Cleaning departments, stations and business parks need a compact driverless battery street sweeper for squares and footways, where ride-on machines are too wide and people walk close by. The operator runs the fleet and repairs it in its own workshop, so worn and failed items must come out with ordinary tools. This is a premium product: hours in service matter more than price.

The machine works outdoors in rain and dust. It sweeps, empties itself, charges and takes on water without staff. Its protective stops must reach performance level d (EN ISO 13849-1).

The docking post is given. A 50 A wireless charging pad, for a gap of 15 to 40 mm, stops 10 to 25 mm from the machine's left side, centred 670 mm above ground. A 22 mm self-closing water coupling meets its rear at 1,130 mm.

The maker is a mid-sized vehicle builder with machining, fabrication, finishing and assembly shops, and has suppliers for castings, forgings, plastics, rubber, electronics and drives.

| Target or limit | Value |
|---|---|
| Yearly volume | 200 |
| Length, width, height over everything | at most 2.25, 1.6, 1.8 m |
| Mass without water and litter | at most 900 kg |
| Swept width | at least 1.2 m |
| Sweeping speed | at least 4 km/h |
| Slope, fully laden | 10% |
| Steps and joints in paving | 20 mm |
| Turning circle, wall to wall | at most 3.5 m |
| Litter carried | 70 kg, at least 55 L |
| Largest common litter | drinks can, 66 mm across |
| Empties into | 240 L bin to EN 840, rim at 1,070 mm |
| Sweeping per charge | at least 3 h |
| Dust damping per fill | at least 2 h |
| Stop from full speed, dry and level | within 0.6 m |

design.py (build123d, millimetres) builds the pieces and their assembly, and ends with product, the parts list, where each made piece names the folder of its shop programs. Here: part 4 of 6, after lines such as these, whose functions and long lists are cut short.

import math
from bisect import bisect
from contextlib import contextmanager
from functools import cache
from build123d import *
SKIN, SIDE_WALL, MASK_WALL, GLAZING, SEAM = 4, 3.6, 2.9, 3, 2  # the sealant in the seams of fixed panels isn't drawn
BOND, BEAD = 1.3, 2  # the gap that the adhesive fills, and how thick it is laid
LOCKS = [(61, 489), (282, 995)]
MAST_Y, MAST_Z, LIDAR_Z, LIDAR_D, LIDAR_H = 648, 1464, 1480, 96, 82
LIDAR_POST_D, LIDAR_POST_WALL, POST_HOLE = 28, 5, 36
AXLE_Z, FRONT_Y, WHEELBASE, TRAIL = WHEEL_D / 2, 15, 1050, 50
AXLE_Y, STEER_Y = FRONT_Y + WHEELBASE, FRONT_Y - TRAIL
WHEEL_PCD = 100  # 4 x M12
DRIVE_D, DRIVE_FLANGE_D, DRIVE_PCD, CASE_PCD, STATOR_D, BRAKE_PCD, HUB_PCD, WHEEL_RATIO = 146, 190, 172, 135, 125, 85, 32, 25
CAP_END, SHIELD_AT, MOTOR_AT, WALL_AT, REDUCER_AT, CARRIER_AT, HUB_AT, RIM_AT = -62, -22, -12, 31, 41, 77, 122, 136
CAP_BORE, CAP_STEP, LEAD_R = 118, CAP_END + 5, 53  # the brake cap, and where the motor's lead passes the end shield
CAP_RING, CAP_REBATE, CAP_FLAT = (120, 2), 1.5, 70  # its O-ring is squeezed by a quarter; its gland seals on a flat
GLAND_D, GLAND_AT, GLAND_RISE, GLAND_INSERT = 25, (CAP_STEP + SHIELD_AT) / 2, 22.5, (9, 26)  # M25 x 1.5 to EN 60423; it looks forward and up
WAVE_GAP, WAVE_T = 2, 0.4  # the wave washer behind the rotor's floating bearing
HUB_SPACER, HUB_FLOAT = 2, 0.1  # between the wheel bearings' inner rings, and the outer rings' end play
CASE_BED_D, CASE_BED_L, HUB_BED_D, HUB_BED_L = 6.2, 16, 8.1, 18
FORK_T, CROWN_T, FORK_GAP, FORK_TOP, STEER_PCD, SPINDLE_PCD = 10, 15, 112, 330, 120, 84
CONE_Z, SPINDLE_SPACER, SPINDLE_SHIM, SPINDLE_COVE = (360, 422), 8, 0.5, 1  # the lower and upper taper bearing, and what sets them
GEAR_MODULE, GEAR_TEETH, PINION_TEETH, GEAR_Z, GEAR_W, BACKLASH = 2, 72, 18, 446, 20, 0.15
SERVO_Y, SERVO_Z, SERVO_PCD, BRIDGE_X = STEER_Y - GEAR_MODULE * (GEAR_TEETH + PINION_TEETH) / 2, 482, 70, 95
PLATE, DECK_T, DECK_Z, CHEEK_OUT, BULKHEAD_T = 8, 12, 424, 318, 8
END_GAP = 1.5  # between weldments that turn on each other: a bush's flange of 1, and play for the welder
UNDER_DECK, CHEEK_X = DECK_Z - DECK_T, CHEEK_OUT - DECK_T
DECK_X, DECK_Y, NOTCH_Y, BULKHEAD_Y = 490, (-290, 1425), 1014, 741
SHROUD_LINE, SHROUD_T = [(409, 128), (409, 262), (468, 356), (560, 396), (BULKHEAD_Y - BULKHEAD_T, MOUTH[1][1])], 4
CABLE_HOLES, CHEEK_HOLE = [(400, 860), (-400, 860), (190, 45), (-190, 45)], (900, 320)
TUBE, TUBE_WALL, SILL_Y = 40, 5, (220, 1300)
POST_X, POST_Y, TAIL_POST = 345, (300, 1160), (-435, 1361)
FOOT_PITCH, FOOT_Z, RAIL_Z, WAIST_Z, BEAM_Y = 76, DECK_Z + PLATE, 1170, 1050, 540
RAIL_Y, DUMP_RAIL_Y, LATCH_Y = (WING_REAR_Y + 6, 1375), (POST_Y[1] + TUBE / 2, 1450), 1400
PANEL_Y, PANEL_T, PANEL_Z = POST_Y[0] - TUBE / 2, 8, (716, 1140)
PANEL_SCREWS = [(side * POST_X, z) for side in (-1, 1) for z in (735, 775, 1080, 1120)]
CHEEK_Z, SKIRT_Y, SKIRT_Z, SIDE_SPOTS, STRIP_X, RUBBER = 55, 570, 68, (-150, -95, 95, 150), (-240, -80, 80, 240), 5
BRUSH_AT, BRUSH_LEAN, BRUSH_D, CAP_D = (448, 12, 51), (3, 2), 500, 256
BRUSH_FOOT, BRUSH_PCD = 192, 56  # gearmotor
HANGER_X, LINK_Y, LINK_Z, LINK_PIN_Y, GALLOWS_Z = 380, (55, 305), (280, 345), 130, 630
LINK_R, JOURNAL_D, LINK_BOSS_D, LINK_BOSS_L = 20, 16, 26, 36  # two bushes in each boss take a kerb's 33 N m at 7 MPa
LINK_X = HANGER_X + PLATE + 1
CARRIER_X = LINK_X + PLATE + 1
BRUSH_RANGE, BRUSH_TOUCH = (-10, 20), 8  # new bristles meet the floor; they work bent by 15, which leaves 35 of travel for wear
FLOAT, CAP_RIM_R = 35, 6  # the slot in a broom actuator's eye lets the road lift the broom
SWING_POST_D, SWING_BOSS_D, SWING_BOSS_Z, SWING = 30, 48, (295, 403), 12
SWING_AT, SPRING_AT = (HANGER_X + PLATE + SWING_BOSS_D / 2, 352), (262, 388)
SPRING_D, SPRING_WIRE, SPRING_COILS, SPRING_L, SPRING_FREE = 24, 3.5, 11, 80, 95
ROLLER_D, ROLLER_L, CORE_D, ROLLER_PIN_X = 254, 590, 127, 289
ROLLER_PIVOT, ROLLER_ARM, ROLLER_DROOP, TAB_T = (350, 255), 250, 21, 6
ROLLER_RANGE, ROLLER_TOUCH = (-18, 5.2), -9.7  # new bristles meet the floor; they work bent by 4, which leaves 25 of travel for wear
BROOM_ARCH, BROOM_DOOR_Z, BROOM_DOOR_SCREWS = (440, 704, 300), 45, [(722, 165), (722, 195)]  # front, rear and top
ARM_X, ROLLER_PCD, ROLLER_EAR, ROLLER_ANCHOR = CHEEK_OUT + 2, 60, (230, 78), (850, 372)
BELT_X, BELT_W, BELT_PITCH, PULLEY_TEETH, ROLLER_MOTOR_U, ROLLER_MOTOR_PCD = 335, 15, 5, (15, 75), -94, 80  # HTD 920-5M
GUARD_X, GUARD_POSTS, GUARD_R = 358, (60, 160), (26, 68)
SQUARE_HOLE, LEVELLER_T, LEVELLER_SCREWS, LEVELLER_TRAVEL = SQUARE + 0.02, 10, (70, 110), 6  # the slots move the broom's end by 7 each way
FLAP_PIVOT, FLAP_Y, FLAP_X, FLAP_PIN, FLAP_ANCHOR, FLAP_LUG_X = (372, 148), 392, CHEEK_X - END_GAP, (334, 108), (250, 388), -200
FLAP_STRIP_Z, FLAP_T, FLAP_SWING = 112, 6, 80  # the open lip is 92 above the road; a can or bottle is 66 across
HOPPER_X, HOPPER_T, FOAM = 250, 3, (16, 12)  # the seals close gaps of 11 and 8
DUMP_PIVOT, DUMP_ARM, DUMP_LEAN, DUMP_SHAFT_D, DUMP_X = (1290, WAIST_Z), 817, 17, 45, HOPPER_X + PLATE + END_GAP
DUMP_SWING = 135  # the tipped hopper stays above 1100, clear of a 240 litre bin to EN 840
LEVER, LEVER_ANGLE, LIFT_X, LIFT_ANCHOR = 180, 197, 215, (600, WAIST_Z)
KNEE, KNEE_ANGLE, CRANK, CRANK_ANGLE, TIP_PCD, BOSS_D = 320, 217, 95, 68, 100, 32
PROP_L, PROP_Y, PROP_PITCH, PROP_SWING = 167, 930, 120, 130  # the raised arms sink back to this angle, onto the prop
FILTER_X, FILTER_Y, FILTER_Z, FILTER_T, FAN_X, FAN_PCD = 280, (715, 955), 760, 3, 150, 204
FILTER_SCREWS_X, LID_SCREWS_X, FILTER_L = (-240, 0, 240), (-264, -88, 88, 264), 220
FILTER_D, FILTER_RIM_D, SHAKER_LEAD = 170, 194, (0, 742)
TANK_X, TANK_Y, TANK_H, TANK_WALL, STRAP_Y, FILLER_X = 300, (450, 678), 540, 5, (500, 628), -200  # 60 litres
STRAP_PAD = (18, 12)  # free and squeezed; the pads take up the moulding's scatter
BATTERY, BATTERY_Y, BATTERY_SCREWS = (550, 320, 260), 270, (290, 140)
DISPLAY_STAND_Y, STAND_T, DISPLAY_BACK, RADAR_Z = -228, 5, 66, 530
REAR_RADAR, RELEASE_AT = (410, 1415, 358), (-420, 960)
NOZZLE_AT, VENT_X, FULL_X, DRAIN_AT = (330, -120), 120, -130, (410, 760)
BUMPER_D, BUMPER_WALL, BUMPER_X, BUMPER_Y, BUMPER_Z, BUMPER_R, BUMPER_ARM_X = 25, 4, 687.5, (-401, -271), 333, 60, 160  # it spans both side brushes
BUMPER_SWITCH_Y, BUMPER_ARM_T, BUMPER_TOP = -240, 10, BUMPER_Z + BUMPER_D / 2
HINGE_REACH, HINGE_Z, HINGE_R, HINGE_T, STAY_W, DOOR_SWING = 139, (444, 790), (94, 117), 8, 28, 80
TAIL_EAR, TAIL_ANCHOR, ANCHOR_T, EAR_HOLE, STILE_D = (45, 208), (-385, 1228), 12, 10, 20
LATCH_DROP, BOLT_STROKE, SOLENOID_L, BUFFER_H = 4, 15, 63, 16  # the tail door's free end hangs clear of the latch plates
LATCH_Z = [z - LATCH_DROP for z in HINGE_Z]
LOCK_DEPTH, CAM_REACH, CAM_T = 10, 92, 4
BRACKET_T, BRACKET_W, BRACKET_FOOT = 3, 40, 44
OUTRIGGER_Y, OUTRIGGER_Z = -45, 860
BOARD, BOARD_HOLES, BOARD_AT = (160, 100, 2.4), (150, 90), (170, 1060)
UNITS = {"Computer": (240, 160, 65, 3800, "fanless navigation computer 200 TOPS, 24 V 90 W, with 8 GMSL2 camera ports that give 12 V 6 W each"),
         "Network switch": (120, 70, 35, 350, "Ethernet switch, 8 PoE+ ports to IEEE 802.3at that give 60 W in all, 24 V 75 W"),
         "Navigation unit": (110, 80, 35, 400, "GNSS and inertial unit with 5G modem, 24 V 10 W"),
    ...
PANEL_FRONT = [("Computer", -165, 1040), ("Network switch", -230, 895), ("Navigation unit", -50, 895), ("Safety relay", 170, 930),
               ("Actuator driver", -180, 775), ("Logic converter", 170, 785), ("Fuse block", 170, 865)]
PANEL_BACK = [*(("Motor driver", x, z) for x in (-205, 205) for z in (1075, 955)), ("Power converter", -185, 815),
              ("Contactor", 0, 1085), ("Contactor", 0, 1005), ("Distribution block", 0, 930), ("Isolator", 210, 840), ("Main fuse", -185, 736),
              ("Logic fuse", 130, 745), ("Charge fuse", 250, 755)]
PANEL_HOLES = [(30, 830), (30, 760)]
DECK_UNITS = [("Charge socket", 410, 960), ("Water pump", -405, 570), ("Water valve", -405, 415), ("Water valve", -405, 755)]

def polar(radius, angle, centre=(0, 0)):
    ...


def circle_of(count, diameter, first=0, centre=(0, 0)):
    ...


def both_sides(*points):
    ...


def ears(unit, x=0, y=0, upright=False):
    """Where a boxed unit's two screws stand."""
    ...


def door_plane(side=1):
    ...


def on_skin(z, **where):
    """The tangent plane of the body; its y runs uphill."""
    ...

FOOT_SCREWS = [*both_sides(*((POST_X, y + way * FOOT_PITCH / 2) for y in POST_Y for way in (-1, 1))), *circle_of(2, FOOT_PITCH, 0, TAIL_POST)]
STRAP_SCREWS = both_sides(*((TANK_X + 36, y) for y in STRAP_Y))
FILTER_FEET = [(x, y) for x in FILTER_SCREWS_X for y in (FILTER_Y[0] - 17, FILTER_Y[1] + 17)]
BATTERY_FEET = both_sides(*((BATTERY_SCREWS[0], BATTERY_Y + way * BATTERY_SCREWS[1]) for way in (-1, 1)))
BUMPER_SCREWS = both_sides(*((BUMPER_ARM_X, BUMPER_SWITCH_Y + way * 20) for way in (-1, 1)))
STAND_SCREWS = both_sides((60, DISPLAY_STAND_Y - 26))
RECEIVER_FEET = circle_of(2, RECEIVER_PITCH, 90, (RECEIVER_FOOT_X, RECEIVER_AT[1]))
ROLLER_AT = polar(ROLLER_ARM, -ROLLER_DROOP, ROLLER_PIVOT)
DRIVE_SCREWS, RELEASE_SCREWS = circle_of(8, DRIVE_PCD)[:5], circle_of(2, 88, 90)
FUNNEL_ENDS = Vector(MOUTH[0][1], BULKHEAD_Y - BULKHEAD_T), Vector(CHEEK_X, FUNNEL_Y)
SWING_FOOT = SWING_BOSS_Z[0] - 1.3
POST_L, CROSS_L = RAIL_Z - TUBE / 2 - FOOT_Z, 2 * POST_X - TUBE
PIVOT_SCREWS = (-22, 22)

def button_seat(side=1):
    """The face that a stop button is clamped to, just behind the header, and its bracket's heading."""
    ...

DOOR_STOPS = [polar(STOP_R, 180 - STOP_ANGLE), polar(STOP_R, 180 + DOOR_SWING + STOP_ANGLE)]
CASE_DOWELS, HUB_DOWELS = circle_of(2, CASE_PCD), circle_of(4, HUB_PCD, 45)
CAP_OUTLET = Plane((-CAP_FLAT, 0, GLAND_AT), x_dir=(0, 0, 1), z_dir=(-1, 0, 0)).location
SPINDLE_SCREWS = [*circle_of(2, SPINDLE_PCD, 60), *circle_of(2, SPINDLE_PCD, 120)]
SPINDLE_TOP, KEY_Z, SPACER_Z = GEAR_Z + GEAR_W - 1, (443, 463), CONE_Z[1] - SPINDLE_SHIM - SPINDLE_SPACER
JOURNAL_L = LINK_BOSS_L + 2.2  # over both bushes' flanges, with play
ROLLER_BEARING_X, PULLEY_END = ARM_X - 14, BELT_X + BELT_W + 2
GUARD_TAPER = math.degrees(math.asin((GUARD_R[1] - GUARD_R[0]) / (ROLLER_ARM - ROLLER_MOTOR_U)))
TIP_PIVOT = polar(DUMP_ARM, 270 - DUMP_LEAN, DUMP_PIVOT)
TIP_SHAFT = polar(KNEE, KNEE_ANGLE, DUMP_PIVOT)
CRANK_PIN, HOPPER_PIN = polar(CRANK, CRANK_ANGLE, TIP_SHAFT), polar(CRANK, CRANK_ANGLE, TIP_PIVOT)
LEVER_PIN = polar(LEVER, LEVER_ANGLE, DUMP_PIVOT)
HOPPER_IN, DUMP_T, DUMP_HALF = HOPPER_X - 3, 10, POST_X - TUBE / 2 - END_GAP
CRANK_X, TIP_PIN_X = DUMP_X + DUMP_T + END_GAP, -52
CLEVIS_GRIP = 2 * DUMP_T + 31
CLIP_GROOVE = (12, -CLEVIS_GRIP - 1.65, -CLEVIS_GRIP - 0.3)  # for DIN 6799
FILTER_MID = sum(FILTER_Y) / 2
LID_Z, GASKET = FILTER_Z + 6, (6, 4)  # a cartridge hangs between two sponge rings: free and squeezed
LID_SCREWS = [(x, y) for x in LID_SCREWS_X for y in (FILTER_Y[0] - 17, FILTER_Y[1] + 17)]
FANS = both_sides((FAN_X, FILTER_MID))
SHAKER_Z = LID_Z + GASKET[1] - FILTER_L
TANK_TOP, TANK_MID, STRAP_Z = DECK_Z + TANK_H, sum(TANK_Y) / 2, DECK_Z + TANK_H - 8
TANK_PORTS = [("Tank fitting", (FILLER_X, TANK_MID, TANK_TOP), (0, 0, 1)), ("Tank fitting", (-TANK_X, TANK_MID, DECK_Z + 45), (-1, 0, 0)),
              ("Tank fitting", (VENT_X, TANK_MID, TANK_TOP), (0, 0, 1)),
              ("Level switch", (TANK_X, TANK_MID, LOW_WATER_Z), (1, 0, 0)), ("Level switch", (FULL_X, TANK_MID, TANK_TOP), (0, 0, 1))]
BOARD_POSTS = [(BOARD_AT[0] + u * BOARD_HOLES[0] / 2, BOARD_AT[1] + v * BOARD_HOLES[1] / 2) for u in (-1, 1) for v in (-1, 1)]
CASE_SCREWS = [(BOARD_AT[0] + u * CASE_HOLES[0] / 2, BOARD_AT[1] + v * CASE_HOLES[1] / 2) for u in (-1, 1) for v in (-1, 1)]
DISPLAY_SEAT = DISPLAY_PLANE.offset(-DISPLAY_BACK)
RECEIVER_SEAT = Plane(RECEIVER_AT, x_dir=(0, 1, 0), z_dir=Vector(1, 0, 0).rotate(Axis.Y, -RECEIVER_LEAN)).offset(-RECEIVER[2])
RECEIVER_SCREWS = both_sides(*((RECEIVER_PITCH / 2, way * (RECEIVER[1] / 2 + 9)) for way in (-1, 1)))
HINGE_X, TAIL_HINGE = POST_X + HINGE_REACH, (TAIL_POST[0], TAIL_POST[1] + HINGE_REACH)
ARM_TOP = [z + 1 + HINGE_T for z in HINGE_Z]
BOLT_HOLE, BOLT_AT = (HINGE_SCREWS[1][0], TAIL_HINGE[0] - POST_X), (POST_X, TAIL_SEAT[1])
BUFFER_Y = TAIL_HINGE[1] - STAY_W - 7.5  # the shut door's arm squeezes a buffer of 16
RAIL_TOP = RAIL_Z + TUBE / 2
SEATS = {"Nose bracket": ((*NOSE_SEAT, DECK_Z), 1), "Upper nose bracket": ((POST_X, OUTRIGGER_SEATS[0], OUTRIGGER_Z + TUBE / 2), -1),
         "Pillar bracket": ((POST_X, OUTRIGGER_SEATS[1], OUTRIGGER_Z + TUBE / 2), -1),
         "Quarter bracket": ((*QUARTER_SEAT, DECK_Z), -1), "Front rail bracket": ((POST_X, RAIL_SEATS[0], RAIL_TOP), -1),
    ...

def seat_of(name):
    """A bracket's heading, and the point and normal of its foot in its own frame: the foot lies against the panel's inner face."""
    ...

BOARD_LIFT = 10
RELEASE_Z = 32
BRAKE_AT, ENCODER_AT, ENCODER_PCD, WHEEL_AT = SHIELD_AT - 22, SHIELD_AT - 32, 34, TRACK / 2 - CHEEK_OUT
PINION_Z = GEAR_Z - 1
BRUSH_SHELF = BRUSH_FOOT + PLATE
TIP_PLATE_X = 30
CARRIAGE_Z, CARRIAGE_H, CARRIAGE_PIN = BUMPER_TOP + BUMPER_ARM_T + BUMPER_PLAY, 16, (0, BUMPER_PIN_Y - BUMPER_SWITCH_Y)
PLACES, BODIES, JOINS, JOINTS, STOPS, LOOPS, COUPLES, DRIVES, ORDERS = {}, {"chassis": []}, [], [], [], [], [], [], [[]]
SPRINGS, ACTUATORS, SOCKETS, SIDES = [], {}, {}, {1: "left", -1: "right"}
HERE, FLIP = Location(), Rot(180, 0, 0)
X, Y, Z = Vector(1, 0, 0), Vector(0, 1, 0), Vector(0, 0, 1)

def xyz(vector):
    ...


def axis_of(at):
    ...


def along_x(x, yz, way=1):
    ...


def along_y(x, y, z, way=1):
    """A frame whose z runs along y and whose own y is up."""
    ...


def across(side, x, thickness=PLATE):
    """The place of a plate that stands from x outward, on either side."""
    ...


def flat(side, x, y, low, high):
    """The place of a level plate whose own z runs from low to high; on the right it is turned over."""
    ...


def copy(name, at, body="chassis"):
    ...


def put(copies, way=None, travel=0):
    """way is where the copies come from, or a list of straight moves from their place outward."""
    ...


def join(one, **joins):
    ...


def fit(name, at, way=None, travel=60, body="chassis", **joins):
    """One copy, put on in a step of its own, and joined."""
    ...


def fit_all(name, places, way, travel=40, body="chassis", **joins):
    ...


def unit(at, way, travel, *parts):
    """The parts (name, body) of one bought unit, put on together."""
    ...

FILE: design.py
@contextmanager
def group(name, way=None, travel=0):
    ORDERS.append([])
    yield
    built = ORDERS.pop()
    ORDERS[-1].append({"group": name, "steps": built})
    put([f"@{name}"], way, travel)


def screws(name, at, points, z=0, under=False, body="chassis", onward=(), **joins):
    """onward: the moves that lead on out of the machine, where the screws lie deep in it."""
    places = [at * Pos(x, y, z) * (FLIP if under else HERE) for x, y in points]
    way, travel = axis_of(places[0]), int(name.split("x")[-1]) + 2
    return fit_all(name, places, [way * travel, *onward] if onward else way, travel, body, **joins)


def grommet(name, at, wall):
    fit(name, at, axis_of(at), 18, press=wall)


def bearing(size, at, way, travel, inner_body, outer_body, shaft=(), housing=()):
    inner, outer = unit(at, way, travel, (f"Bearing {size} inner ring", inner_body), (f"Bearing {size} outer ring", outer_body))
    return join(inner, press=shaft), join(outer, press=housing)

def hinge(name, on, at, axis, moves=None, **words):
    JOINTS.append({"name": name, "type": "hinge", "on": on, "moves": moves or name, "at": xyz(at), "axis": xyz(axis), **words})


def loop(first, second, at, axis=X):
    LOOPS.append({"between": [first, second], "at": xyz(at), "axis": xyz(axis)})


def drive(joint, by, rated, peak, speed, **words):
    DRIVES.append({"joint": joint, "by": by, "rated": rated, "peak": peak, "speed": speed, **words})


def bushed(name, at, body, way, travel, seats, kind="Link bush"):
    """A link with a bush pressed into each eye. A seat is the face that the bush's flange runs on."""
    with group(f"{name.lower()} {len(PLACES.get(name, ())) + 1}", way, travel):
        link = fit(name, at, body=body)
        for seat in seats:
            fit(kind, seat, -axis_of(seat), 12, body, press=link)
    return link


def pin(seat, body, name="Link pin"):
    return fit(name, seat, axis_of(seat), 32, body)


def slide(name, on, at, axis, **words):
    JOINTS.append({"name": name, "type": "slide", "on": on, "moves": name, "at": xyz(at), "axis": xyz(axis), **words})


FLOATING = ("Float actuator", "Float rod", "Float block")
HANGING = {f"{broom} lift float": 0 for broom in ("roller", "left brush", "right brush")}  # each broom hangs at its slot's end


def actuator(name, on, moves, anchor, eye, axis, way, travel, motor=1, parts=("Actuator", "Actuator rod"), **floating):
    """A lead-screw actuator between two pins; motor says on which side its motor lies. A third part slides in the rod's slotted eye."""
    reach = Vector(eye) - Vector(anchor)
    at = Plane(anchor, x_dir=axis * motor, z_dir=reach).location
    bodies = [f"{name} {part}" for part in ("actuator", "rod", "float")][:len(parts)]
    case, rod, *slider = put([copy(part, at * Pos(0, 0, reach.length * (k > 0)), body) for k, (part, body) in enumerate(zip(parts, bodies))], way, travel)
    hinge(bodies[0], on, anchor, axis)
    slide(bodies[1], bodies[0], eye, reach.normalized())
    if slider:
        slide(bodies[2], bodies[1], eye, -reach.normalized(), range=[0, FLOAT], **floating)
        STOPS.extend({"joint": bodies[2], "at": end, "between": [*slider, rod]} for end in (0, FLOAT))
    loop(moves, bodies[-1], eye, axis)
    ACTUATORS[name] = at
    return [case, rod]


def eye_pins(*seats):
    """Shoulder screws (seat, body) through an actuator's eyes."""
    for seat, body in seats:
        pin(seat, body, "Eye pin")


# ---------------------------------------------------------------- assembly: stations
def weld_chassis():
    deck = fit("Deck", HERE)
    bulkhead = fit("Bulkhead", HERE, -Z, 400, weld=deck)
    cheeks = [fit("Cheek", across(side, CHEEK_X, DECK_T), X * side, 200, weld=[deck, bulkhead]) for side in SIDES]
    fit("Shroud", HERE, -Z, 400, weld=cheeks)
    for side, cheek in zip(SIDES, cheeks):
        near, far = (Vector(side * end.X, end.Y) for end in FUNNEL_ENDS)
        at = Plane(near, x_dir=far - near, z_dir=Z).location * Pos(0, SHROUD_T * (side < 0), 0)
        fit("Funnel plate", at, -Z, 400, weld=[cheek, bulkhead])
        fit("Sill", along_y(side * (DECK_X - TUBE / 2 - 2), SILL_Y[0], UNDER_DECK - TUBE / 2), -Z, 400, weld=deck)
        fit("Swing post", Pos(side * SWING_AT[0], SWING_AT[1], 0), -Z, 400, weld=deck)
        fit("Spring lug", across(side, HANGER_X - SPRING_L - PLATE), -Z, 400, weld=deck)
        fit("Radar plate", along_y(side * REAR_RADAR[0], *REAR_RADAR[1:]), Y, 40, weld=deck)
    post = fit("Latch post", Pos(POST_X, LATCH_Y, DECK_Z), Z, 20, weld=deck)
    fit_all("Latch plate", [Pos(POST_X, 0, z) for z in LATCH_Z], Y, 20, weld=post)
    fit("Flap anchor", Pos(FLAP_LUG_X, 0, 0), -Z, 400, weld=deck)
    fit("Long stud", along_x(-CHEEK_OUT, ROLLER_ANCHOR, -1), -X, 30, weld=cheeks[1])
    for side, cheek in zip(SIDES, cheeks):
        fit("Shaft bush", along_x(side * (CHEEK_OUT + 1), ROLLER_PIVOT, -side), X * side, 12, press=cheek)
        grommet("Grommet 40x12", along_x(side * CHEEK_X, CHEEK_HOLE, side), cheek)
    for spot in CABLE_HOLES:
        grommet("Grommet 50x12", Pos(*spot, UNDER_DECK), deck)
    return deck, bulkhead


def fit_tyre(at, way, body, rim):
    join(unit(at, way, 110, ("Tyre", body), ("Tyre band", body))[1], press=rim)


def cap_frame(side):
    """End shield, brake and cap are turned so that the gland lies between two of the drive's screws."""
    return along_x(side * CHEEK_OUT, (AXLE_Y, AXLE_Z), side) * Rot(0, 0, -side * GLAND_RISE)


def fit_wheel_drive(side):
    at, inboard = along_x(side * CHEEK_OUT, (AXLE_Y, AXLE_Z), side), cap_frame(side)
    out, wheel, rotor = X * side, f"{SIDES[side]} wheel", f"{SIDES[side]} rotor"
    upright = at * Rot(0, 0, 90 - 90 * side)
    with group(f"{wheel} drive", -Z, 320):
        housing = fit("Motor housing", upright)
        stator = fit("Stator", at, -out, press=housing)
        with group(f"{rotor} shaft", -out, 100):
            shaft = fit("Rotor shaft", at, body=rotor)
            magnets = fit("Rotor", at, -out, 90, rotor, press=shaft)
            _, fixed = bearing("6003", at * Pos(0, 0, WALL_AT - 2), out, 40, rotor, "chassis", shaft)
            join(fixed, glue=housing)  # with retaining compound; the other bearing floats in the end shield
            bearing("6002", at * Pos(0, 0, MOTOR_AT - 6), -out, 60, rotor, "chassis", shaft)
        with group(f"{wheel} end shield", -out, 60):  # all spigots of the drive are bedded in flange sealant, which isn't drawn
            fit("End shield", inboard)
            fit("Wave washer", at * Pos(0, 0, MOTOR_AT - 6 - WAVE_GAP), out, 20)
        join(put([copy("Brake", inboard), copy("Brake disc", at, rotor)], -out, 45)[1], press=shaft)
        screws("Screw M4x30", inboard, circle_of(3, BRAKE_PCD), BRAKE_AT, True)
        join(unit(inboard, -out, 20, ("Encoder", "chassis"), ("Encoder ring", rotor))[1], glue=shaft)
        screws("Screw M3x16", inboard, circle_of(2, ENCODER_PCD, 90), ENCODER_AT, True)
        with group(f"{wheel} brake cap", -out, 45):
            fit("Brake cap", inboard)
            fit("Drive gland", inboard * CAP_OUTLET, axis_of(inboard * CAP_OUTLET), 18)
            fit("Cap ring", at * Pos(0, 0, SHIELD_AT - CAP_REBATE / 2), out, 10)
        screws("Screw M5x55", inboard, circle_of(4, CASE_PCD, 45), CAP_STEP, True)
        _, carrier, sun = unit(at, out, 30, ("Reducer ring", "chassis"), ("Reducer carrier", wheel), ("Reducer sun", rotor))
        join(sun, press=shaft)
        # The dowels' beds are wetted with slow anaerobic retaining compound for gaps to 0.25; it cures once the screws are tight.
        fit_all("Cross pin 6x55", [at * Pos(x, y, REDUCER_AT - CASE_BED_L) for x, y in CASE_DOWELS], out, 60, glue=housing)
        dowels = fit_all("Cross pin 8x30", [at * Pos(x, y, CARRIER_AT - 12) for x, y in HUB_DOWELS], out, 20, wheel)
        with group(f"{wheel} hub", out, 20):
            seat = fit("Bearing carrier", at)
            outer = bearing("6010", at * Pos(0, 0, CARRIER_AT + 17 + HUB_SPACER), out, 40, wheel, "chassis")[0]
            fit("Hub seal", at * Pos(0, 0, HUB_AT - 10), out, 20, press=seat)
            fit("Hub spacer", at * Pos(0, 0, CARRIER_AT + 17), -out, 30, wheel)
            inner = bearing("6010", at * Pos(0, 0, CARRIER_AT + 1), -out, 40, wheel, "chassis")[0]
            hub = fit("Wheel hub", at, out, 60, wheel, press=[outer, inner], glue=dowels)  # the press bears on the inner rings and their spacer alone
        screws("Screw M5x55", at, circle_of(6, CASE_PCD, 30), CARRIER_AT + 10)
        screws("Screw M8x80", at, circle_of(4, HUB_PCD), RIM_AT + 4, body=wheel)
        with group(f"{wheel} and tyre", out, 120):
            fit_tyre(at * Pos(0, 0, WHEEL_AT), out, wheel, fit("Rear rim", at, body=wheel))
        screws("Bolt M12x20", at, circle_of(4, WHEEL_PCD, 45), RIM_AT + 6, body=wheel)
    screws("Screw M8x25", upright, DRIVE_SCREWS, -DECK_T, True, onward=[out * -60, Z * -300])
    hinge(wheel, "chassis", at.position, X)
    hinge(rotor, "chassis", at.position, X)
    COUPLES.append({"follows": rotor, "drive": wheel, "ratio": WHEEL_RATIO, "between": [sun, carrier], "unit": True})
    drive(wheel, [stator, magnets], 105, 250, 510, brake=True)


def fit_steering():
    at, axle_at, servo_at = Pos(0, STEER_Y, 0), along_x(0, (FRONT_Y, AXLE_Z)), Pos(0, SERVO_Y, 0)
    with group("steering head", -Z, 450):
        housing = fit("Steering housing", at)
        cone, _ = bearing("32010", at * Pos(0, 0, CONE_Z[0]), -Z, 40, "steering", "chassis", housing=housing)
        fit("Spindle seal", at * Pos(0, 0, CONE_Z[0] - 1) * FLIP, -Z, 20, press=housing)
        spindle = fit("Spindle", at, -Z, 130, "steering", press=cone)
        fit("Spindle spacer", at * Pos(0, 0, SPACER_Z), Z, 60, "steering")
        fit("Spindle shim", at * Pos(0, 0, CONE_Z[1] - SPINDLE_SHIM), Z, 60, "steering")  # chosen for 0 to 0.05 of preload
        bearing("32007", at * Pos(0, 0, CONE_Z[1]), Z, 60, "steering", "chassis", housing=housing)
        with group("fork", -Z, 20):
            crown = fit("Fork crown", at, body="steering")
            fit_all("Fork leg", [at * across(side, FORK_GAP / 2, FORK_T) for side in SIDES], -Z, 10, "steering", weld=crown)
        screws("Screw M10x30", at, SPINDLE_SCREWS, FORK_TOP - CROWN_T, True, "steering")
    screws("Bolt M12x25", at, circle_of(4, STEER_PCD, 45), DECK_Z)
    fit("Spindle key", at * Pos(11, 0, sum(KEY_Z) / 2), X, 10, "steering")
    gear = fit("Steering gear", at * Pos(0, 0, GEAR_Z), Z, 40, "steering")
    fit("Spindle cap", at * Pos(0, 0, GEAR_Z + GEAR_W), Z, 10, "steering")
    screws("Bolt M12x25", at, [(0, 0)], GEAR_Z + GEAR_W + 6, body="steering", glue=spindle)  # clamps gear, cone, shims and spacer
    with group("steering servo", Z, 80):
        fit("Servo bridge", servo_at)
        servo = unit(servo_at * Pos(0, 0, SERVO_Z), Z, 50, ("Steering servo", "chassis"), ("Servo shaft", "pinion"))
        screws("Screw M5x16", servo_at, circle_of(4, SERVO_PCD, 45), SERVO_Z - 6, True)
        pinion = fit("Steering pinion", servo_at * Pos(0, 0, PINION_Z), -Z, 50, "pinion")
        fit("Shaft cap", servo_at * Pos(0, 0, PINION_Z) * FLIP, -Z, 30, "pinion")
        screws("Screw M6x16", servo_at, [(0, 0)], PINION_Z - 3, True, "pinion")
    screws("Screw M8x16", servo_at, both_sides((BRIDGE_X, 0)), DECK_Z + 6)
    with group("front wheel", -Z, 320):
        rim = fit("Front rim", axle_at, body="front wheel")
        fit_tyre(axle_at, X, "front wheel", rim)
        axle = fit("Front axle", axle_at, X, 110, "steering")
        for side in SIDES:
            bearing("6205", along_x(side * 25, (FRONT_Y, AXLE_Z), side), X * side, 40, "steering", "front wheel", axle, rim)
            fit("Axle spacer", along_x(side * 40, (FRONT_Y, AXLE_Z), side), X * side, 20, "steering")
    for side in SIDES:
        screws("Bolt M12x25", along_x(side * (FORK_GAP / 2 + FORK_T), (FRONT_Y, AXLE_Z), side), [(0, 0)], body="steering")
    hinge("steering", "chassis", (0, STEER_Y, DECK_Z), Z, range=[-90, 90])
    hinge("pinion", "chassis", (0, SERVO_Y, GEAR_Z), Z)
    hinge("front wheel", "steering", axle_at.position, X)
    COUPLES.append({"follows": "pinion", "drive": "steering", "ratio": -GEAR_TEETH / PINION_TEETH, "between": [pinion, gear]})
    drive("steering", servo, 70, 200, 45, brake=True)


ARM_FRAME = Pos(0, *ROLLER_PIVOT) * Rot(-ROLLER_DROOP, 0, 0)


def capped(at, body, shaft):
    """The washer and screw that hold a hub on a shaft's end; the screw is set in thread-locker."""
    fit("Shaft cap", at, axis_of(at), 10, body)
    screws("Screw M6x16", at, [(0, 0)], 3, body=body, glue=shaft)


def fit_roller():
    lift, face = "roller lift", ARM_X + PLATE
    spot = lambda x, u, v=0, way=1: ARM_FRAME * along_x(x, (u, v), way)
    with group("roller", -Z, 300):
        shaft = fit("Roller shaft", spot(0, ROLLER_ARM), body="roller")
        fit("Cross pin 8x40", spot(ROLLER_PIN_X, ROLLER_ARM) * Pos(-20, 0, 0) * Rot(0, 90, 0), ARM_FRAME.y_axis.direction, 100, "roller", press=shaft)
        fit("Roller broom", spot(0, ROLLER_ARM), -X, 650, "roller")
        fit("Broom collar", spot(-ROLLER_L / 2, ROLLER_ARM, way=-1), -X, 30, "roller")
        for side in SIDES:  # the idler's bearing slides off with its arm
            with group(f"{SIDES[side]} roller bearing", X * side, 60):
                housing = fit("Roller housing", spot(side * ARM_X, ROLLER_ARM, way=side), body=lift)
                bearing("6204", spot(side * ROLLER_BEARING_X, ROLLER_ARM, way=side), X * side, 20, "roller", lift, shaft if side > 0 else (), housing)
    for side, name in SIDES.items():
        with group(f"{name} broom door", X * side, 30):
            door = fit("Broom door", across(side, CHEEK_X, DECK_T))
            fit("Broom door tab", across(side, CHEEK_OUT, TAB_T), X * side, 10, weld=door)
        fit_all("Button screw M8x16", [along_x(side * (CHEEK_OUT + TAB_T), hole, side) for hole in BROOM_DOOR_SCREWS], X * side, 22)
    pivot = fit("Arm shaft", spot(0, 0), X, 700, lift)
    with group("idler arm", [X * -20, Z * -400]):  # it comes off with its lever, and keeps the setting
        arm = fit("Idler arm", ARM_FRAME * across(-1, ARM_X), body=lift)
        fit("Short stud", spot(-face, *ROLLER_EAR, -1), -X, 10, lift, weld=arm)
        fit("Levelling lever", ARM_FRAME * across(-1, face, LEVELLER_T), -X, 10, lift)
        slots = [spot(-face - LEVELLER_T, u, way=-1) for u in LEVELLER_SCREWS]
        fit_all("Washer M8", slots, -X, 10, lift)
        fit_all("Screw M8x20", [slot * Pos(0, 0, 1.6) for slot in slots], -X, 22, lift)
    with group("drive arm", [X * 33, Z * -400]):
        fit("Drive arm", ARM_FRAME * across(1, ARM_X), body=lift)
        motor = unit(spot(ARM_X, ROLLER_MOTOR_U), -X, 50, ("Roller motor", lift), ("Roller motor shaft", "roller motor"))
        screws("Screw M6x20", spot(face, ROLLER_MOTOR_U), circle_of(4, ROLLER_MOTOR_PCD, 45), body=lift)
    for side in SIDES:
        capped(spot(face if side > 0 else -face - LEVELLER_T, 0, way=side), lift, pivot)
        screws("Screw M5x20", spot(side * face, ROLLER_ARM, way=side), circle_of(4, ROLLER_PCD, 45), body=lift)
    small = fit("Motor pulley", spot(BELT_X, ROLLER_MOTOR_U), X, 30, "roller motor", press=motor[1])
    belt = copy("Belt", ARM_FRAME * Pos(BELT_X + 1, 0, 0), lift)
    put([belt], [ARM_FRAME.y_axis.direction * -25, X * 22])  # hooked over the small pulley's flange before the large one goes in
    large = fit("Roller pulley", spot(BELT_X, ROLLER_ARM), X, 30, "roller")
    capped(spot(PULLEY_END, ROLLER_ARM), "roller", shaft)
    fit_all("Guard post", [spot(face, u) for u in GUARD_POSTS], X, 20, lift)
    with group("belt guard", [X * 19, ARM_FRAME.y_axis.direction * 160, X * 60]):  # it slides in behind the brush hanger
        guard = fit("Belt guard", ARM_FRAME * Pos(GUARD_X, 0, 0), body=lift)
        runs = [ARM_FRAME * Pos(GUARD_X, ROLLER_MOTOR_U, 0) * Rot(way * GUARD_TAPER, 0, 0) * Pos(0, 0, way * (GUARD_R[0] - 3)) for way in (-1, 1)]
        fit_all("Guard strip", runs, -X, 10, lift, weld=guard)
    screws("Screw M6x10", spot(GUARD_X + 2, 0), [(u, 0) for u in GUARD_POSTS], body=lift)
    ear, anchor = spot(-face - 10, *ROLLER_EAR, -1), along_x(-face - 10, ROLLER_ANCHOR, -1)
    pair = actuator(lift, "chassis", lift, anchor.position - X * 10, ear.position - X * 10, X, -Z, 400, -1, FLOATING, after={lift: ROLLER_TOUCH})
    eye_pins((ear, lift))
    fit("Eye pin", anchor, [X * -44, Z * -400])
    hinge(lift, "chassis", (0, *ROLLER_PIVOT), X, range=list(ROLLER_RANGE), after={f"{lift} float": 0})
    hinge("roller", lift, (0, *ROLLER_AT), X)
    hinge("roller motor", lift, spot(0, ROLLER_MOTOR_U).position, X)
    COUPLES.append({"follows": "roller motor", "drive": "roller", "between": [small, large], "belt": belt})
    drive(lift, pair, 120, 160, 4, brake=True)
    drive("roller", motor, 9, 22, 3600)


def skirt(name, strip_name, at, spots, screw, body="chassis", under=False):
    """A rubber skirt, its clamp strip and their screws. With under, the pieces lie behind the frame's face."""
    way = axis_of(at) * (-1 if under else 1)
    fit(name, at * Pos(0, 0, -RUBBER if under else 0), way, 10, body)
    fit(strip_name, at * Pos(0, 0, -RUBBER - 3 if under else RUBBER), way, 10, body)
    screws(screw, at, [(u, 0) for u in spots], -RUBBER - 3 if under else RUBBER + 3, under, body)


def fit_flap():
    seats = [along_x(side * CHEEK_X, FLAP_PIVOT, -side) for side in SIDES]
    with group("flap", -Z, 200):
        plate = fit("Flap plate", HERE, body="flap")
        fit("Flap lug", Pos(FLAP_LUG_X, 0, 0), -Y, 20, "flap", weld=plate)
        for seat in seats:
            fit("Link bush", seat * Pos(0, 0, END_GAP - 1), -axis_of(seat), 12, "flap", press=plate)
        skirt("Front flap", "Cross strip", along_y(0, FLAP_Y + FLAP_T, FLAP_STRIP_Z), STRIP_X, "Button screw M6x16", "flap")
    for seat in seats:
        pin(seat, "chassis")
    face = FLAP_LUG_X + PLATE
    pair = actuator("flap", "chassis", "flap", (face + 10, *FLAP_ANCHOR), (face + 10, *FLAP_PIN), X, X, 60, -1)
    eye_pins((along_x(face, FLAP_ANCHOR), "chassis"), (along_x(face, FLAP_PIN), "flap"))
    hinge("flap", "chassis", (0, *FLAP_PIVOT), X, range=[-FLAP_SWING, 0])
    drive("flap", pair, 30, 45, 17, brake=True)


def fit_skirts():
    skirt("Rear skirt", "Cross strip", along_y(0, BULKHEAD_Y, SKIRT_Z), STRIP_X, "Button screw M6x16")
    for side in SIDES:
        skirt("Side skirt", "Side strip", along_x(side * CHEEK_OUT, (SKIRT_Y, SKIRT_Z)), SIDE_SPOTS, "Button screw M6x16", under=side < 0)


def brush_frame(side):
    return Pos(side * BRUSH_AT[0], *BRUSH_AT[1:]) * Rot(BRUSH_LEAN[0], 0, 0)


def fit_swing(side, swing):
    """The hanger on its post, with the spring that holds it out against the deck's edge."""
    post, out = Pos(side * SWING_AT[0], SWING_AT[1], 0), X * side
    with group(swing, -Z, 420):
        hanger = fit("Brush hanger", across(side, HANGER_X), body=swing)
        boss = fit("Swing boss", post * Pos(0, 0, SWING_BOSS_Z[0]), out, 20, swing, weld=hanger)
        fit("Hanger stud", along_x(side * (HANGER_X + PLATE), (LINK_PIN_Y, GALLOWS_Z), side), out, 20, swing, weld=hanger)
        journals = fit_all("Link journal", [along_x(side * (HANGER_X + PLATE), (LINK_Y[1], z), side) for z in LINK_Z], -out, 50, swing, weld=hanger)
        for seat in (post * Pos(0, 0, SWING_BOSS_Z[0] - 1), post * Pos(0, 0, SWING_BOSS_Z[1] + 1) * FLIP):
            fit("Swing bush", seat, -axis_of(seat), 30, swing, press=boss)
    fit("Spindle cap", post * Pos(0, 0, SWING_FOOT - 6), -Z, 10)
    screws("Bolt M12x25", post, [(0, 0)], SWING_FOOT - 6, True)
    seat = along_x(side * (HANGER_X - SPRING_L), SPRING_AT, side)
    spring = fit("Swing spring", seat, -Y, 120)
    screws("Bolt M12x25", seat, [(0, 0)], -PLATE, True)  # their tips keep the spring in place
    screws("Bolt M12x25", seat, [(0, 0)], SPRING_L + PLATE, body=swing)
    SPRINGS.append({"copy": spring, "from": ["chassis", xyz(seat.position)], "to": [swing, xyz(seat.position + out * SPRING_L)]})
    hinge(swing, "chassis", (*tuple(post.position)[:2], LINK_Z[1]), Z * -side, range=[0, SWING])
    STOPS.extend({"joint": swing, "at": end, "between": [hanger, "Deck-1"]} for end in (0, SWING))
    return journals


def fit_link(side, z, body, seats):
    """A brush link with a boss and two bushes at each end. A seat is the face from which a journal stands out."""
    with group(f"{body} and bushes", X * side, 45):
        link = fit("Brush link", Pos(0, 0, z) * across(side, LINK_X), body=body)
        bosses = [fit("Link boss", seat * Pos(0, 0, 1), axis_of(seat), 12, body, weld=link) for seat in seats]
        for seat, boss in zip(seats, bosses):
            for end in (seat, seat * Pos(0, 0, LINK_BOSS_L + 2) * FLIP):
                fit("Journal bush", end, -axis_of(end), 15, body, press=boss)


def fit_brush(side):
    name, out = SIDES[side], X * side
    swing, lift, lower, carrier, brush = f"{name} swing", f"{name} brush lift", f"{name} lower link", f"{name} carrier", f"{name} brush"
    at = brush_frame(side) * Rot(0, side * BRUSH_LEAN[1], 0)
    journals = fit_swing(side, swing)
    seats = [[along_x(side * CARRIER_X, (LINK_Y[0], z), -side), along_x(side * (LINK_X - 1), (LINK_Y[1], z), side)] for z in LINK_Z]
    for z, body, pair, journal in zip(LINK_Z, (lower, lift), seats, journals):
        fit_link(side, z, body, pair)
        capped(pair[1] * Pos(0, 0, JOURNAL_L), swing, journal)
    with group(f"{name} brush head", out, 300):
        plate = fit(f"{name.title()} brush carrier", brush_frame(side), body=carrier)
        journals = fit_all("Link journal", [pair[0] for pair in seats], out, 50, carrier, weld=plate)
        motor = unit(at * Pos(0, 0, BRUSH_SHELF), axis_of(at), 130, ("Brush motor", carrier), ("Brush spindle", brush))
        screws("Screw M6x16", at, circle_of(4, BRUSH_PCD, 45), BRUSH_FOOT, True, carrier)
        fit("Brush cap", at, -axis_of(at), 50, brush)
        fit("Cross pin 8x40", at * Pos(-20, 0, 148) * Rot(0, 90, 0), at.x_axis.direction, 160, brush, press=motor[1])
        fit("Side brush", at, -axis_of(at), 20, brush)
        screws("Screw M6x30", at, circle_of(3, 90), 96, True, brush)
    for pair, journal in zip(seats, journals):
        capped(pair[0] * Pos(0, 0, JOURNAL_L), carrier, journal)
    ends = [along_x(side * (LINK_X + PLATE), (LINK_PIN_Y, z), side) for z in (GALLOWS_Z, LINK_Z[1])]
    pair = actuator(lift, swing, lift, *[end.position + out * 10 for end in ends], X, [out * 12, Z * 320], 0, 1, FLOATING)
    eye_pins((ends[0], swing), (ends[1], lift))
    hinge(lift, swing, seats[1][1].position, X, range=list(BRUSH_RANGE), after={f"{lift} float": 0})
    hinge(lower, swing, seats[0][1].position, X)
    hinge(carrier, lift, seats[1][0].position, X)
    hinge(brush, carrier, at.position, axis_of(at) * -side)
    loop(lower, carrier, seats[0][0].position)
    drive(lift, pair, 170, 240, 5, brake=True)
    drive(brush, motor, 10, 25, 600)


def fit_unit(name, at, upright=False, screw="Screw M5x10"):
    at *= Rot(0, 0, 90 * upright)
    fit(name, at, axis_of(at), 10)
    screws(screw, at, ears(name), 3)
    SOCKETS.setdefault(name, []).append(at * Pos(0, 0, UNITS[name][2] - 8))


def fit_filters():
    middle = Pos(0, FILTER_MID, 0)
    with group("filter box", Z, 560):  # its foot and lid are bedded in sealant, which isn't drawn
        front = fit("Filter wall", middle)
        ends = fit_all("Filter end", [middle * across(side, FILTER_X - FILTER_T, FILTER_T) for side in SIDES], Y, 20, weld=front)
        rear = fit("Filter wall", middle * Rot(0, 0, 180), Y, 20, weld=ends)
        for wall, spots in ((front, LID_SCREWS[::2]), (rear, LID_SCREWS[1::2])):
            fit_all("Clinch nut", [Pos(x, y, FILTER_Z - FILTER_T) * FLIP for x, y in spots], -Z, 10, press=wall)
    screws("Screw M6x10", HERE, FILTER_FEET, DECK_Z + FILTER_T)
    with group("filters and fans", Z, 260):
        grommet("Grommet 16x6", Pos(*SHAKER_LEAD, FILTER_Z), fit("Filter lid", HERE))
        for side, spot in zip(SIDES, FANS):
            at, fan, squeeze = Pos(*spot, LID_Z), f"{SIDES[side]} fan", (GASKET[0] - GASKET[1]) / 2
            fit("Filter gasket", at * Pos(0, 0, -squeeze), Z, 10)
            cartridge = fit("Filter", at * Pos(0, 0, GASKET[1]), Z, FILTER_L + 10)
            fit("Filter gasket", at * Pos(0, 0, GASKET[1] + 4 - squeeze), Z, 10, glue=cartridge)
            drive(fan, unit(at, Z, 20, ("Fan", "chassis"), ("Impeller", fan)), 0.8, 1.6, 18000)
            screws("Screw M6x20", at, circle_of(4, FAN_PCD, 45), 16)
            hinge(fan, "chassis", at.position, Z)
        with group("shaker", -Z, 80):
            fit("Shaker bar", Pos(0, FILTER_MID, SHAKER_Z))
            fit_unit("Shaker", Pos(0, FILTER_MID, SHAKER_Z), True, "Screw M5x8")
        screws("Screw M8x16", HERE, FANS, SHAKER_Z - STAND_T, True)  # in service they are reached through the deck's air window
    screws("Screw M6x16", HERE, LID_SCREWS, LID_Z)


BUMPER_SLIDES = {side: f"{name} bumper slide" for side, name in SIDES.items()}


def fill_deck(deck, bulkhead):
    fit("Air seal", Pos(0, 0, UNDER_DECK - FOAM[1]), -Z, 400, glue=deck)
    fit("Mouth seal", along_y(0, BULKHEAD_Y, 0), Y, 100, glue=bulkhead)
    fit_filters()
    for name, x, y in DECK_UNITS:
        fit_unit(name, Pos(x, y, DECK_Z), True)
    at = Pos(*RELEASE_AT, DECK_Z)
    hinge("brake release", "chassis", at.position + Z * RELEASE_Z, -X, range=[0, 75], holds_by=unit(at, Z, 10, ("Release base", "chassis"), ("Release lever", "brake release")))
    screws("Screw M6x12", at, RELEASE_SCREWS, 4)
    fit("Drain", Pos(*DRAIN_AT, DECK_Z), Z, 14)
    fit_all("Nozzle", [Pos(x, y, UNDER_DECK) * FLIP for x, y in both_sides(NOZZLE_AT)], -Z, 30)
    for side in SIDES:
        unit(Pos(side * BUMPER_ARM_X, BUMPER_SWITCH_Y, CARRIAGE_Z), -Z, 100, ("Bumper switch", "chassis"), ("Bumper carriage", BUMPER_SLIDES[side]))
        fit_unit("Radar", along_y(side * REAR_RADAR[0], *REAR_RADAR[1:]), screw="Screw M5x8")
    screws("Screw M8x20", HERE, BUMPER_SCREWS, DECK_Z)


def fit_stores():
    """Battery and tank go in, and come out, through the left door; the battery passes over the tank's place."""
    fit("Battery", Pos(0, BATTERY_Y, DECK_Z), [Y * (TANK_Y[1] - BATTERY_Y - BATTERY[1] / 2), X * 900])
    screws("Screw M8x12", HERE, BATTERY_FEET, DECK_Z + 4)
    with group("tank", X, 900):
        tank = fit("Water tank", HERE)
        for name, at, way in TANK_PORTS:
            port = Plane(at, z_dir=way).location
            fit(name, port, Vector(way), 24, press=fit("Tank grommet", port, Vector(way), 14, press=tank))
        for y in STRAP_Y:
            with group(f"strap {y}", Z, 560):
                strap = fit("Tank strap", Pos(0, y, 0))
                for side in SIDES:
                    fit("Strap pad", Pos(side * (TANK_X - 85), y, STRAP_Z + STRAP_PAD[1] + 1) * FLIP, -Z, 20, glue=strap)
                    fit("Strap pad", Pos(side * (TANK_X + STRAP_PAD[1] + 1), y, STRAP_Z - 110) * Rot(0, -90 * side, 0), X * -side, 20, glue=strap)
    for side, spots in zip(SIDES, (STRAP_SCREWS[::2], STRAP_SCREWS[1::2])):
        screws("Screw M8x12", HERE, spots, DECK_Z + 3, onward=[Z * 150, X * side * 300])

def hinge_frame(side, z):
    """Where a hinge plate lies: on the left or right rear post, or with no side on the tail post."""
    return Pos(0, 0, z) * flat(side, HINGE_X, POST_Y[1], -PLATE, 0) if side else Pos(*TAIL_HINGE, z) * Rot(0, 0, 90)


TAIL_EYE_Z, SOCKET_X = ARM_TOP[1] + 10, LIDAR_POST_D / 2 + TUBE_WALL - TUBE / 2


def fit_frame():
    cross = lambda y, z: along_x(-CROSS_L / 2, (y, z))
    with group("upper frame", Z, 700):
        beam = fit("Lift beam", cross(BEAM_Y, WAIST_Z))
        fit_all("Lift lug", [Pos(x, 0, 0) for x in LEVERS_X], Y, 20, weld=beam)
        rails = []
        for side in SIDES:
            x = side * POST_X
            waist = fit("Waist rail", along_y(x, POST_Y[0] + TUBE / 2, WAIST_Z), X * side, 20, weld=beam)
            front = fit("Front post", Pos(x, POST_Y[0], FOOT_Z), -Y, 20, weld=waist)
            rear = fit("Rear post", Pos(x, POST_Y[1], FOOT_Z), Y, 20, weld=waist)
            stub = fit("Dump rail", along_y(x, DUMP_RAIL_Y[0], WAIST_Z) * Rot(0, 0, 90 - 90 * side), Y, 20, weld=rear)
            seat, heading = button_seat(side)
            fit("Button bracket", Pos(seat.position) * Rot(0, 0, heading), Y, 20, weld=stub)
            for y, post in zip(POST_Y, (front, rear)):
                fit("Foot", Pos(x, y, DECK_Z), -Z, 20, weld=post)
            rails.append(fit("Top rail", along_y(x, RAIL_Y[0], RAIL_Z), Z, 20, weld=[front, rear]))
            fit("Outrigger", along_y(x, OUTRIGGER_Y, OUTRIGGER_Z), -Y, 20, weld=front)
            fit_all("Hinge plate", [hinge_frame(side, z) for z in HINGE_Z], X * side, 20, weld=rear)
        header = fit("Front cross tube", cross(RAIL_Y[0] + TUBE / 2, RAIL_Z), Z, weld=rails)
        fit("Wing plate", HERE, -Y, 20, weld=header)
        fit("Rear cross tube", cross(RAIL_Y[1] - TUBE / 2, RAIL_Z), Z, weld=rails)
        tube = fit("Mast cross tube", cross(MAST_Y, RAIL_Z), Z, weld=rails)
        fit("Lidar socket", Pos(SOCKET_X, MAST_Y, RAIL_TOP), Z, 20, weld=tube)
    grommet("Grommet 18x5", Pos(0, MAST_Y, RAIL_Z - TUBE / 2 + TUBE_WALL) * Rot(180, 0, 0), tube)
    with group("tail post", Z, 20):
        post = fit("Tail post", Pos(*TAIL_POST, FOOT_Z))
        fit("Foot", Pos(*TAIL_POST, DECK_Z) * Rot(0, 0, 90), -Z, 20, weld=post)
        fit("Hinge plate", hinge_frame(0, HINGE_Z[0]), Y, 20, weld=post)
        anchor = fit("Tail anchor", Pos(0, 0, HINGE_Z[1]), Z, 20, weld=post)
        fit("Anchor stud", Pos(*TAIL_ANCHOR, HINGE_Z[1]), Z, 10, weld=anchor)
    fit_all("Screw M8x20", [Pos(x, y, FOOT_Z) for x, y in FOOT_SCREWS[:2]], [Z * 25, Y * -600])
    for x, y in FOOT_SCREWS[2:8]:
        fit("Screw M8x20", Pos(x, y, FOOT_Z), [Z * 40, X * x])
    screws("Screw M8x20", HERE, FOOT_SCREWS[8:], FOOT_Z, onward=[Z * 20, Y * 300])
    stowed = Pos(POST_X, PROP_Y, WAIST_Z + TUBE / 2)
    fit("Service prop", stowed, X, 60)
    screws("Screw M6x8", stowed, circle_of(2, PROP_PITCH, 90), 3, onward=[Z * 35, X * 300])


LEVERS_X = (LIFT_X - CLEVIS_GRIP / 2, LIFT_X + CLEVIS_GRIP / 2 - DUMP_T)
DRAWN_BOLTS = {"lower bolt": BOLT_STROKE, "upper bolt": BOLT_STROKE}


def clevis(spot, body):
    at = along_x(LIFT_X - CLEVIS_GRIP / 2, spot, -1)
    fit("Clevis pin", at, -X, 65, body)
    fit("E-clip", at * Pos(0, 0, CLIP_GROOVE[1] + 0.03) * Rot(0, 0, 90), Z, 30, body)


def fit_hopper():
    lift, tip, crank = "hopper lift", "hopper tip", "tip crank"
    crank_at = Pos(0, *TIP_SHAFT) * Rot(CRANK_ANGLE, 0, 0)
    pair = actuator(lift, "chassis", lift, (LIFT_X, *LIFT_ANCHOR), (LIFT_X, *LEVER_PIN), X, Y, 900, -1, ("Lift actuator", "Lift rod"))
    clevis(LIFT_ANCHOR, "chassis")
    with group("hopper and arms", [Y * 60, Z * -10, Y * 840]):
        shaft = fit("Dump shaft", along_x(0, DUMP_PIVOT), body=lift)
        fit("Tip motor plate", Pos(TIP_PLATE_X, 0, 0), X, 320, lift, weld=shaft)
        for x in LEVERS_X:
            fit("Dump lever", Pos(x, 0, 0), X, 150, lift, weld=shaft)
        for side in SIDES:
            arm = fit("Dump arm", across(side, DUMP_X, DUMP_T), X * side, 80, lift, weld=shaft)
            fit("Dump bush", along_x(side * (DUMP_HALF + 1), DUMP_PIVOT, -side), X * side, 30, lift, press=shaft)
            fit("Shaft bush", along_x(side * (DUMP_X + DUMP_T + 1), TIP_SHAFT, -side), X * side, 12, lift, press=arm)
            fit("Shaft bush", along_x(side * (DUMP_X - 1), TIP_PIVOT, side), X * -side, 12, lift, press=arm)
        motor_at = along_x(0, TIP_SHAFT) * Rot(0, 0, KNEE_ANGLE - 90)
        motor = put([copy("Tip motor", motor_at, lift), copy("Tip sleeve", crank_at * along_x(0, (0, 0)), crank)], -Y, 200)
        screws("Screw M8x20", motor_at, circle_of(4, TIP_PCD, 45), TIP_PLATE_X + PLATE, body=lift)
        rod = fit("Tip shaft", crank_at * along_x(0, (0, 0)), X, 600, crank)
        fit("Cross pin 8x40", crank_at * Pos(TIP_PIN_X, -20, 0) * Rot(-90, 0, 0), crank_at.y_axis.direction, 50, crank, press=[rod, motor[1]])
        with group("hopper", -Z, 200):
            tub = fit("Hopper tub", HERE, body=tip)
            lid = fit("Hopper lid", HERE, Z, 20, tip, weld=tub)
            for side in SIDES:
                wall = fit("Hopper side", across(side, HOPPER_IN, 3), X * side, 20, tip, weld=[tub, lid])
                pad = fit("Hopper pad", across(side, HOPPER_X), X * side, 20, tip, weld=wall)
                fit("Hopper boss", along_x(side * (HOPPER_X + PLATE), TIP_PIVOT, side), X * side, 25, tip, weld=pad)
                fit("Hopper stud", along_x(side * (HOPPER_X + PLATE), HOPPER_PIN, side), X * side, 20, tip, weld=pad)
        for side in SIDES:
            link = f"{SIDES[side]} tip link"
            pin(along_x(side * (HOPPER_X + PLATE), TIP_PIVOT, side), tip, "Tip pin")
            fit("Tip crank", crank_at * across(side, CRANK_X), X * side, 20, crank)
            seats = [along_x(side * (CRANK_X + PLATE), spot, side) for spot in (CRANK_PIN, HOPPER_PIN)]
            capped(along_x(side * (CRANK_X + PLATE), TIP_SHAFT, side), crank, rod)
            bushed("Tip link", across(side, CRANK_X + PLATE + 1), link, X * side, 20, seats)
            pin(seats[0], crank)
            pin(seats[1], tip)
            hinge(link, tip, seats[1].position, X)
            loop(crank, link, seats[0].position)
    for side in SIDES:
        at = along_x(side * (POST_X + TUBE / 2), DUMP_PIVOT, side)
        fit("Dump pin", at, X * side, 75)
        screws("Screw M5x12", at, [(y, 0) for y in PIVOT_SCREWS], 6)
    clevis(LEVER_PIN, lift)
    opened = {**DRAWN_BOLTS, "tail door": 100}
    hinge(lift, "chassis", (0, *DUMP_PIVOT), X, range=[0, DUMP_SWING], after=opened)
    hinge(tip, lift, (0, *TIP_PIVOT), X, range=[-DUMP_SWING, 0], after={**opened, lift: DUMP_SWING})
    hinge(crank, lift, (0, *TIP_SHAFT), X)
    drive(lift, pair, 1000, 1200, 5, brake=True)
    drive(tip, motor, 150, 280, 15, brake=True)


def fit_electrics():
    front, back = (lambda x, z: along_y(x, PANEL_Y - PANEL_T, z, -1)), (lambda x, z: along_y(x, PANEL_Y, z))
    with group("electrics", -Y, 700):
        panel = fit("Electrics panel", HERE)
        for x, z in PANEL_HOLES:
            grommet("Grommet 50x8", along_y(x, PANEL_Y, z, -1), panel)
        for face, units in ((front, PANEL_FRONT), (back, PANEL_BACK)):
            for name, x, z in units:
                fit_unit(name, face(x, z))
        fit_all("Board post", [front(x, z) for x, z in BOARD_POSTS], -Y, 10)
        fit("Controller board", front(*BOARD_AT) * Pos(0, 0, BOARD_LIFT), -Y, 10)
        screws("Screw M3x8", front(0, 0), BOARD_POSTS, BOARD_LIFT + BOARD[2])
        fit("Board case", front(*BOARD_AT), -Y, 20)
        screws("Screw M5x10", front(0, 0), CASE_SCREWS, 3)
    screws("Screw M5x16", front(0, 0), PANEL_SCREWS)
    fit("Display stand", HERE, Z, 20)
    screws("Screw M8x16", HERE, STAND_SCREWS, DECK_Z + STAND_T)
    fit_unit("Radar", along_y(0, DISPLAY_STAND_Y, RADAR_Z, -1), screw="Screw M5x8")
    fit_unit("Display", DISPLAY_SEAT.location, screw="Screw M5x8")
    fit("Receiver stand", HERE, X, 120)
    screws("Screw M8x20", HERE, RECEIVER_FEET, DECK_Z + PLATE)
    fit("Charge receiver", RECEIVER_SEAT.location, RECEIVER_SEAT.z_dir, 80)
    screws("Screw M5x10", RECEIVER_SEAT.location, RECEIVER_SCREWS, 3)


def fit_brackets(names, sides=SIDES, body="chassis"):
    """Screws brackets to the frame; the panel is bonded to them afterwards."""
    frames, brackets, feet = [], [], []
    for name in names:
        (x, y, z), (heading, (u, v), (nx, nz)) = SEATS[name][0], seat_of(name)
        for side in sides:
            frames.append(Pos(side * x, y, z) * Rot(0, 0, heading if side > 0 else 180 - heading))
            brackets.append(fit(name, frames[-1], frames[-1].x_axis.direction, 60, body))
            feet.append(frames[-1] * Plane((u, 0, v), x_dir=Y, z_dir=(nx, 0, nz)).location)
    fit_all("Button screw M5x10", [at * Pos(0, 0, BRACKET_T) for at in frames], Z, 12, body)
    return [fit("Bond pad", at, axis_of(at), 5, body, glue=seat) for at, seat in zip(feet, brackets)]


def beads(panel, *spots):
    """Beads of adhesive on a panel's outer face, at (x, z) on both sides."""
    return fit_all("Bond strip", [on_skin(z, x=x).location * Pos(0, 0, (BOND - BEAD) / 2) for x, z in both_sides(*spots)], -Y, 10, glue=panel)


def skin_seat(side, z, **where):
    """The tangent frame on the left or right of the body."""
    plane = on_skin(z, **where)
    normal = Vector(side * plane.z_dir.X, plane.z_dir.Y, plane.z_dir.Z)
    return Plane((side * plane.origin.X, plane.origin.Y, plane.origin.Z), x_dir=Z.cross(normal), z_dir=normal).location


def hang_arms(side, body):
    """Both swan necks of a side door, with their bushes and pins."""
    arms = []
    for z in HINGE_Z:
        seat = Pos(side * HINGE_X, POST_Y[1], z)
        with group(f"{body} arm {len(arms) + 1}", Z, 12):
            arms.append(fit("Door arm", Pos(0, 0, z + 1) * flat(side, HINGE_X, POST_Y[1], 0, HINGE_T), body=body))
            fit("Link bush", seat, -Z, 12, body, press=arms[-1])
        pin(seat, "chassis")
    return arms, seat.position


def hang_tail_frame(body):
    """The tail door's swan necks are welded to their stile in a jig, bushed, and hung as one."""
    seats = [Pos(*TAIL_HINGE, z) for z in HINGE_Z]
    low, high = (seat * Pos(0, 0, 1) * Rot(0, 0, 90) for seat in seats)
    ear = Pos(*polar(*TAIL_EAR), HINGE_T)
    with group(f"{body} frame", [Z * 2, X * 15, Y * 200]):
        lower = fit("Tail arm", low, body=body)
        stile = fit("Tail stile", low * ear, Z, 10, body, weld=lower)
        upper = fit("Tail arm", high, Z, 10, body, weld=stile)
        fit("Short stud", high * ear, Z, 10, body, weld=upper)
        for seat, arm in zip(seats, (lower, upper)):
            fit("Link bush", seat, -Z, 12, body, press=arm)
    for seat in seats:
        pin(seat, "chassis")
    return seats[1].position


def fit_doors():
    brackets = {}
    for side, name in SIDES.items():
        door = f"{name} door"
        arms, pivot = hang_arms(side, door)
        stops = screws("Screw M6x8", Pos(pivot), [(side * u, v) for u, v in DOOR_STOPS])
        brackets[side] = fit_brackets(["Lower door bracket", "Upper door bracket", "Lower stay bracket", "Upper stay bracket"], [side], door)
        hinge(door, "chassis", pivot, Z * side, range=[0, DOOR_SWING], holds_by="hand", after={f"{name} lock {k + 1}": 90 for k in range(len(LOCKS))})
        STOPS.extend({"joint": door, "at": at, "between": [arms[1], stop]} for at, stop in zip((0, DOOR_SWING), stops))
    pivot = hang_tail_frame("tail door")
    brackets[0] = fit_brackets(["Lower tail bracket", "Upper tail bracket"], SIDES, "tail door")
    ends = [Pos(*TAIL_ANCHOR, TAIL_EYE_Z), Pos(*polar(TAIL_EAR[0], TAIL_EAR[1] + 90, TAIL_HINGE), TAIL_EYE_Z)]
    pair = actuator("tail door", "chassis", "tail door", *[end.position + Z * 10 for end in ends], Z, Z, 60, -1)
    eye_pins((ends[0], "chassis"), (ends[1], "tail door"))
    for bolt, z in zip(DRAWN_BOLTS, LATCH_Z):
        fit("Door buffer", Pos(POST_X, BUFFER_Y, z), Z, 20)
        slide(bolt, "chassis", (*BOLT_AT, z), -Z, range=[0, BOLT_STROKE])
        drive(bolt, unit(Pos(*BOLT_AT, z), [Z * -25, Y * 200], 0, ("Bolt solenoid", "chassis"), ("Door bolt", bolt)), 20, 30, 100)
    hinge("tail door", "chassis", pivot, Z, range=[0, 100], after=DRAWN_BOLTS)
    drive("tail door", pair, 24, 32, 15, brake=True)
    return brackets


CAM_ANGLES = (180, 120)  # where the shut cams point, from rearward toward up


def bond_doors(brackets):
    for side, name in SIDES.items():
        door = f"{name} door"
        with group(door, X * side, 200):
            fit(door.capitalize(), door_plane(side).location, body=door, glue=brackets[side])
            for k, ((y, z), angle) in enumerate(zip(LOCKS, CAM_ANGLES)):
                lock, at = f"{name} lock {k + 1}", skin_seat(side, z, y=y) * Rot(0, 0, angle if side > 0 else 180 - angle)
                pair = unit(at, axis_of(at), 30, ("Lock", door), ("Lock barrel", lock))
                fit("Lock nut", at * Pos(0, 0, -SKIN - 0.15), -axis_of(at), 30, door)
                fit("Lock cam", at * Pos(0, 0, -LOCK_DEPTH - CAM_T), -axis_of(at), 10, lock)
                screws("Button screw M5x8", at, [(0, 0)], -LOCK_DEPTH - CAM_T, True, lock)
                hinge(lock, door, at.position, axis_of(at) * -side, range=[0, 90], holds_by=pair)
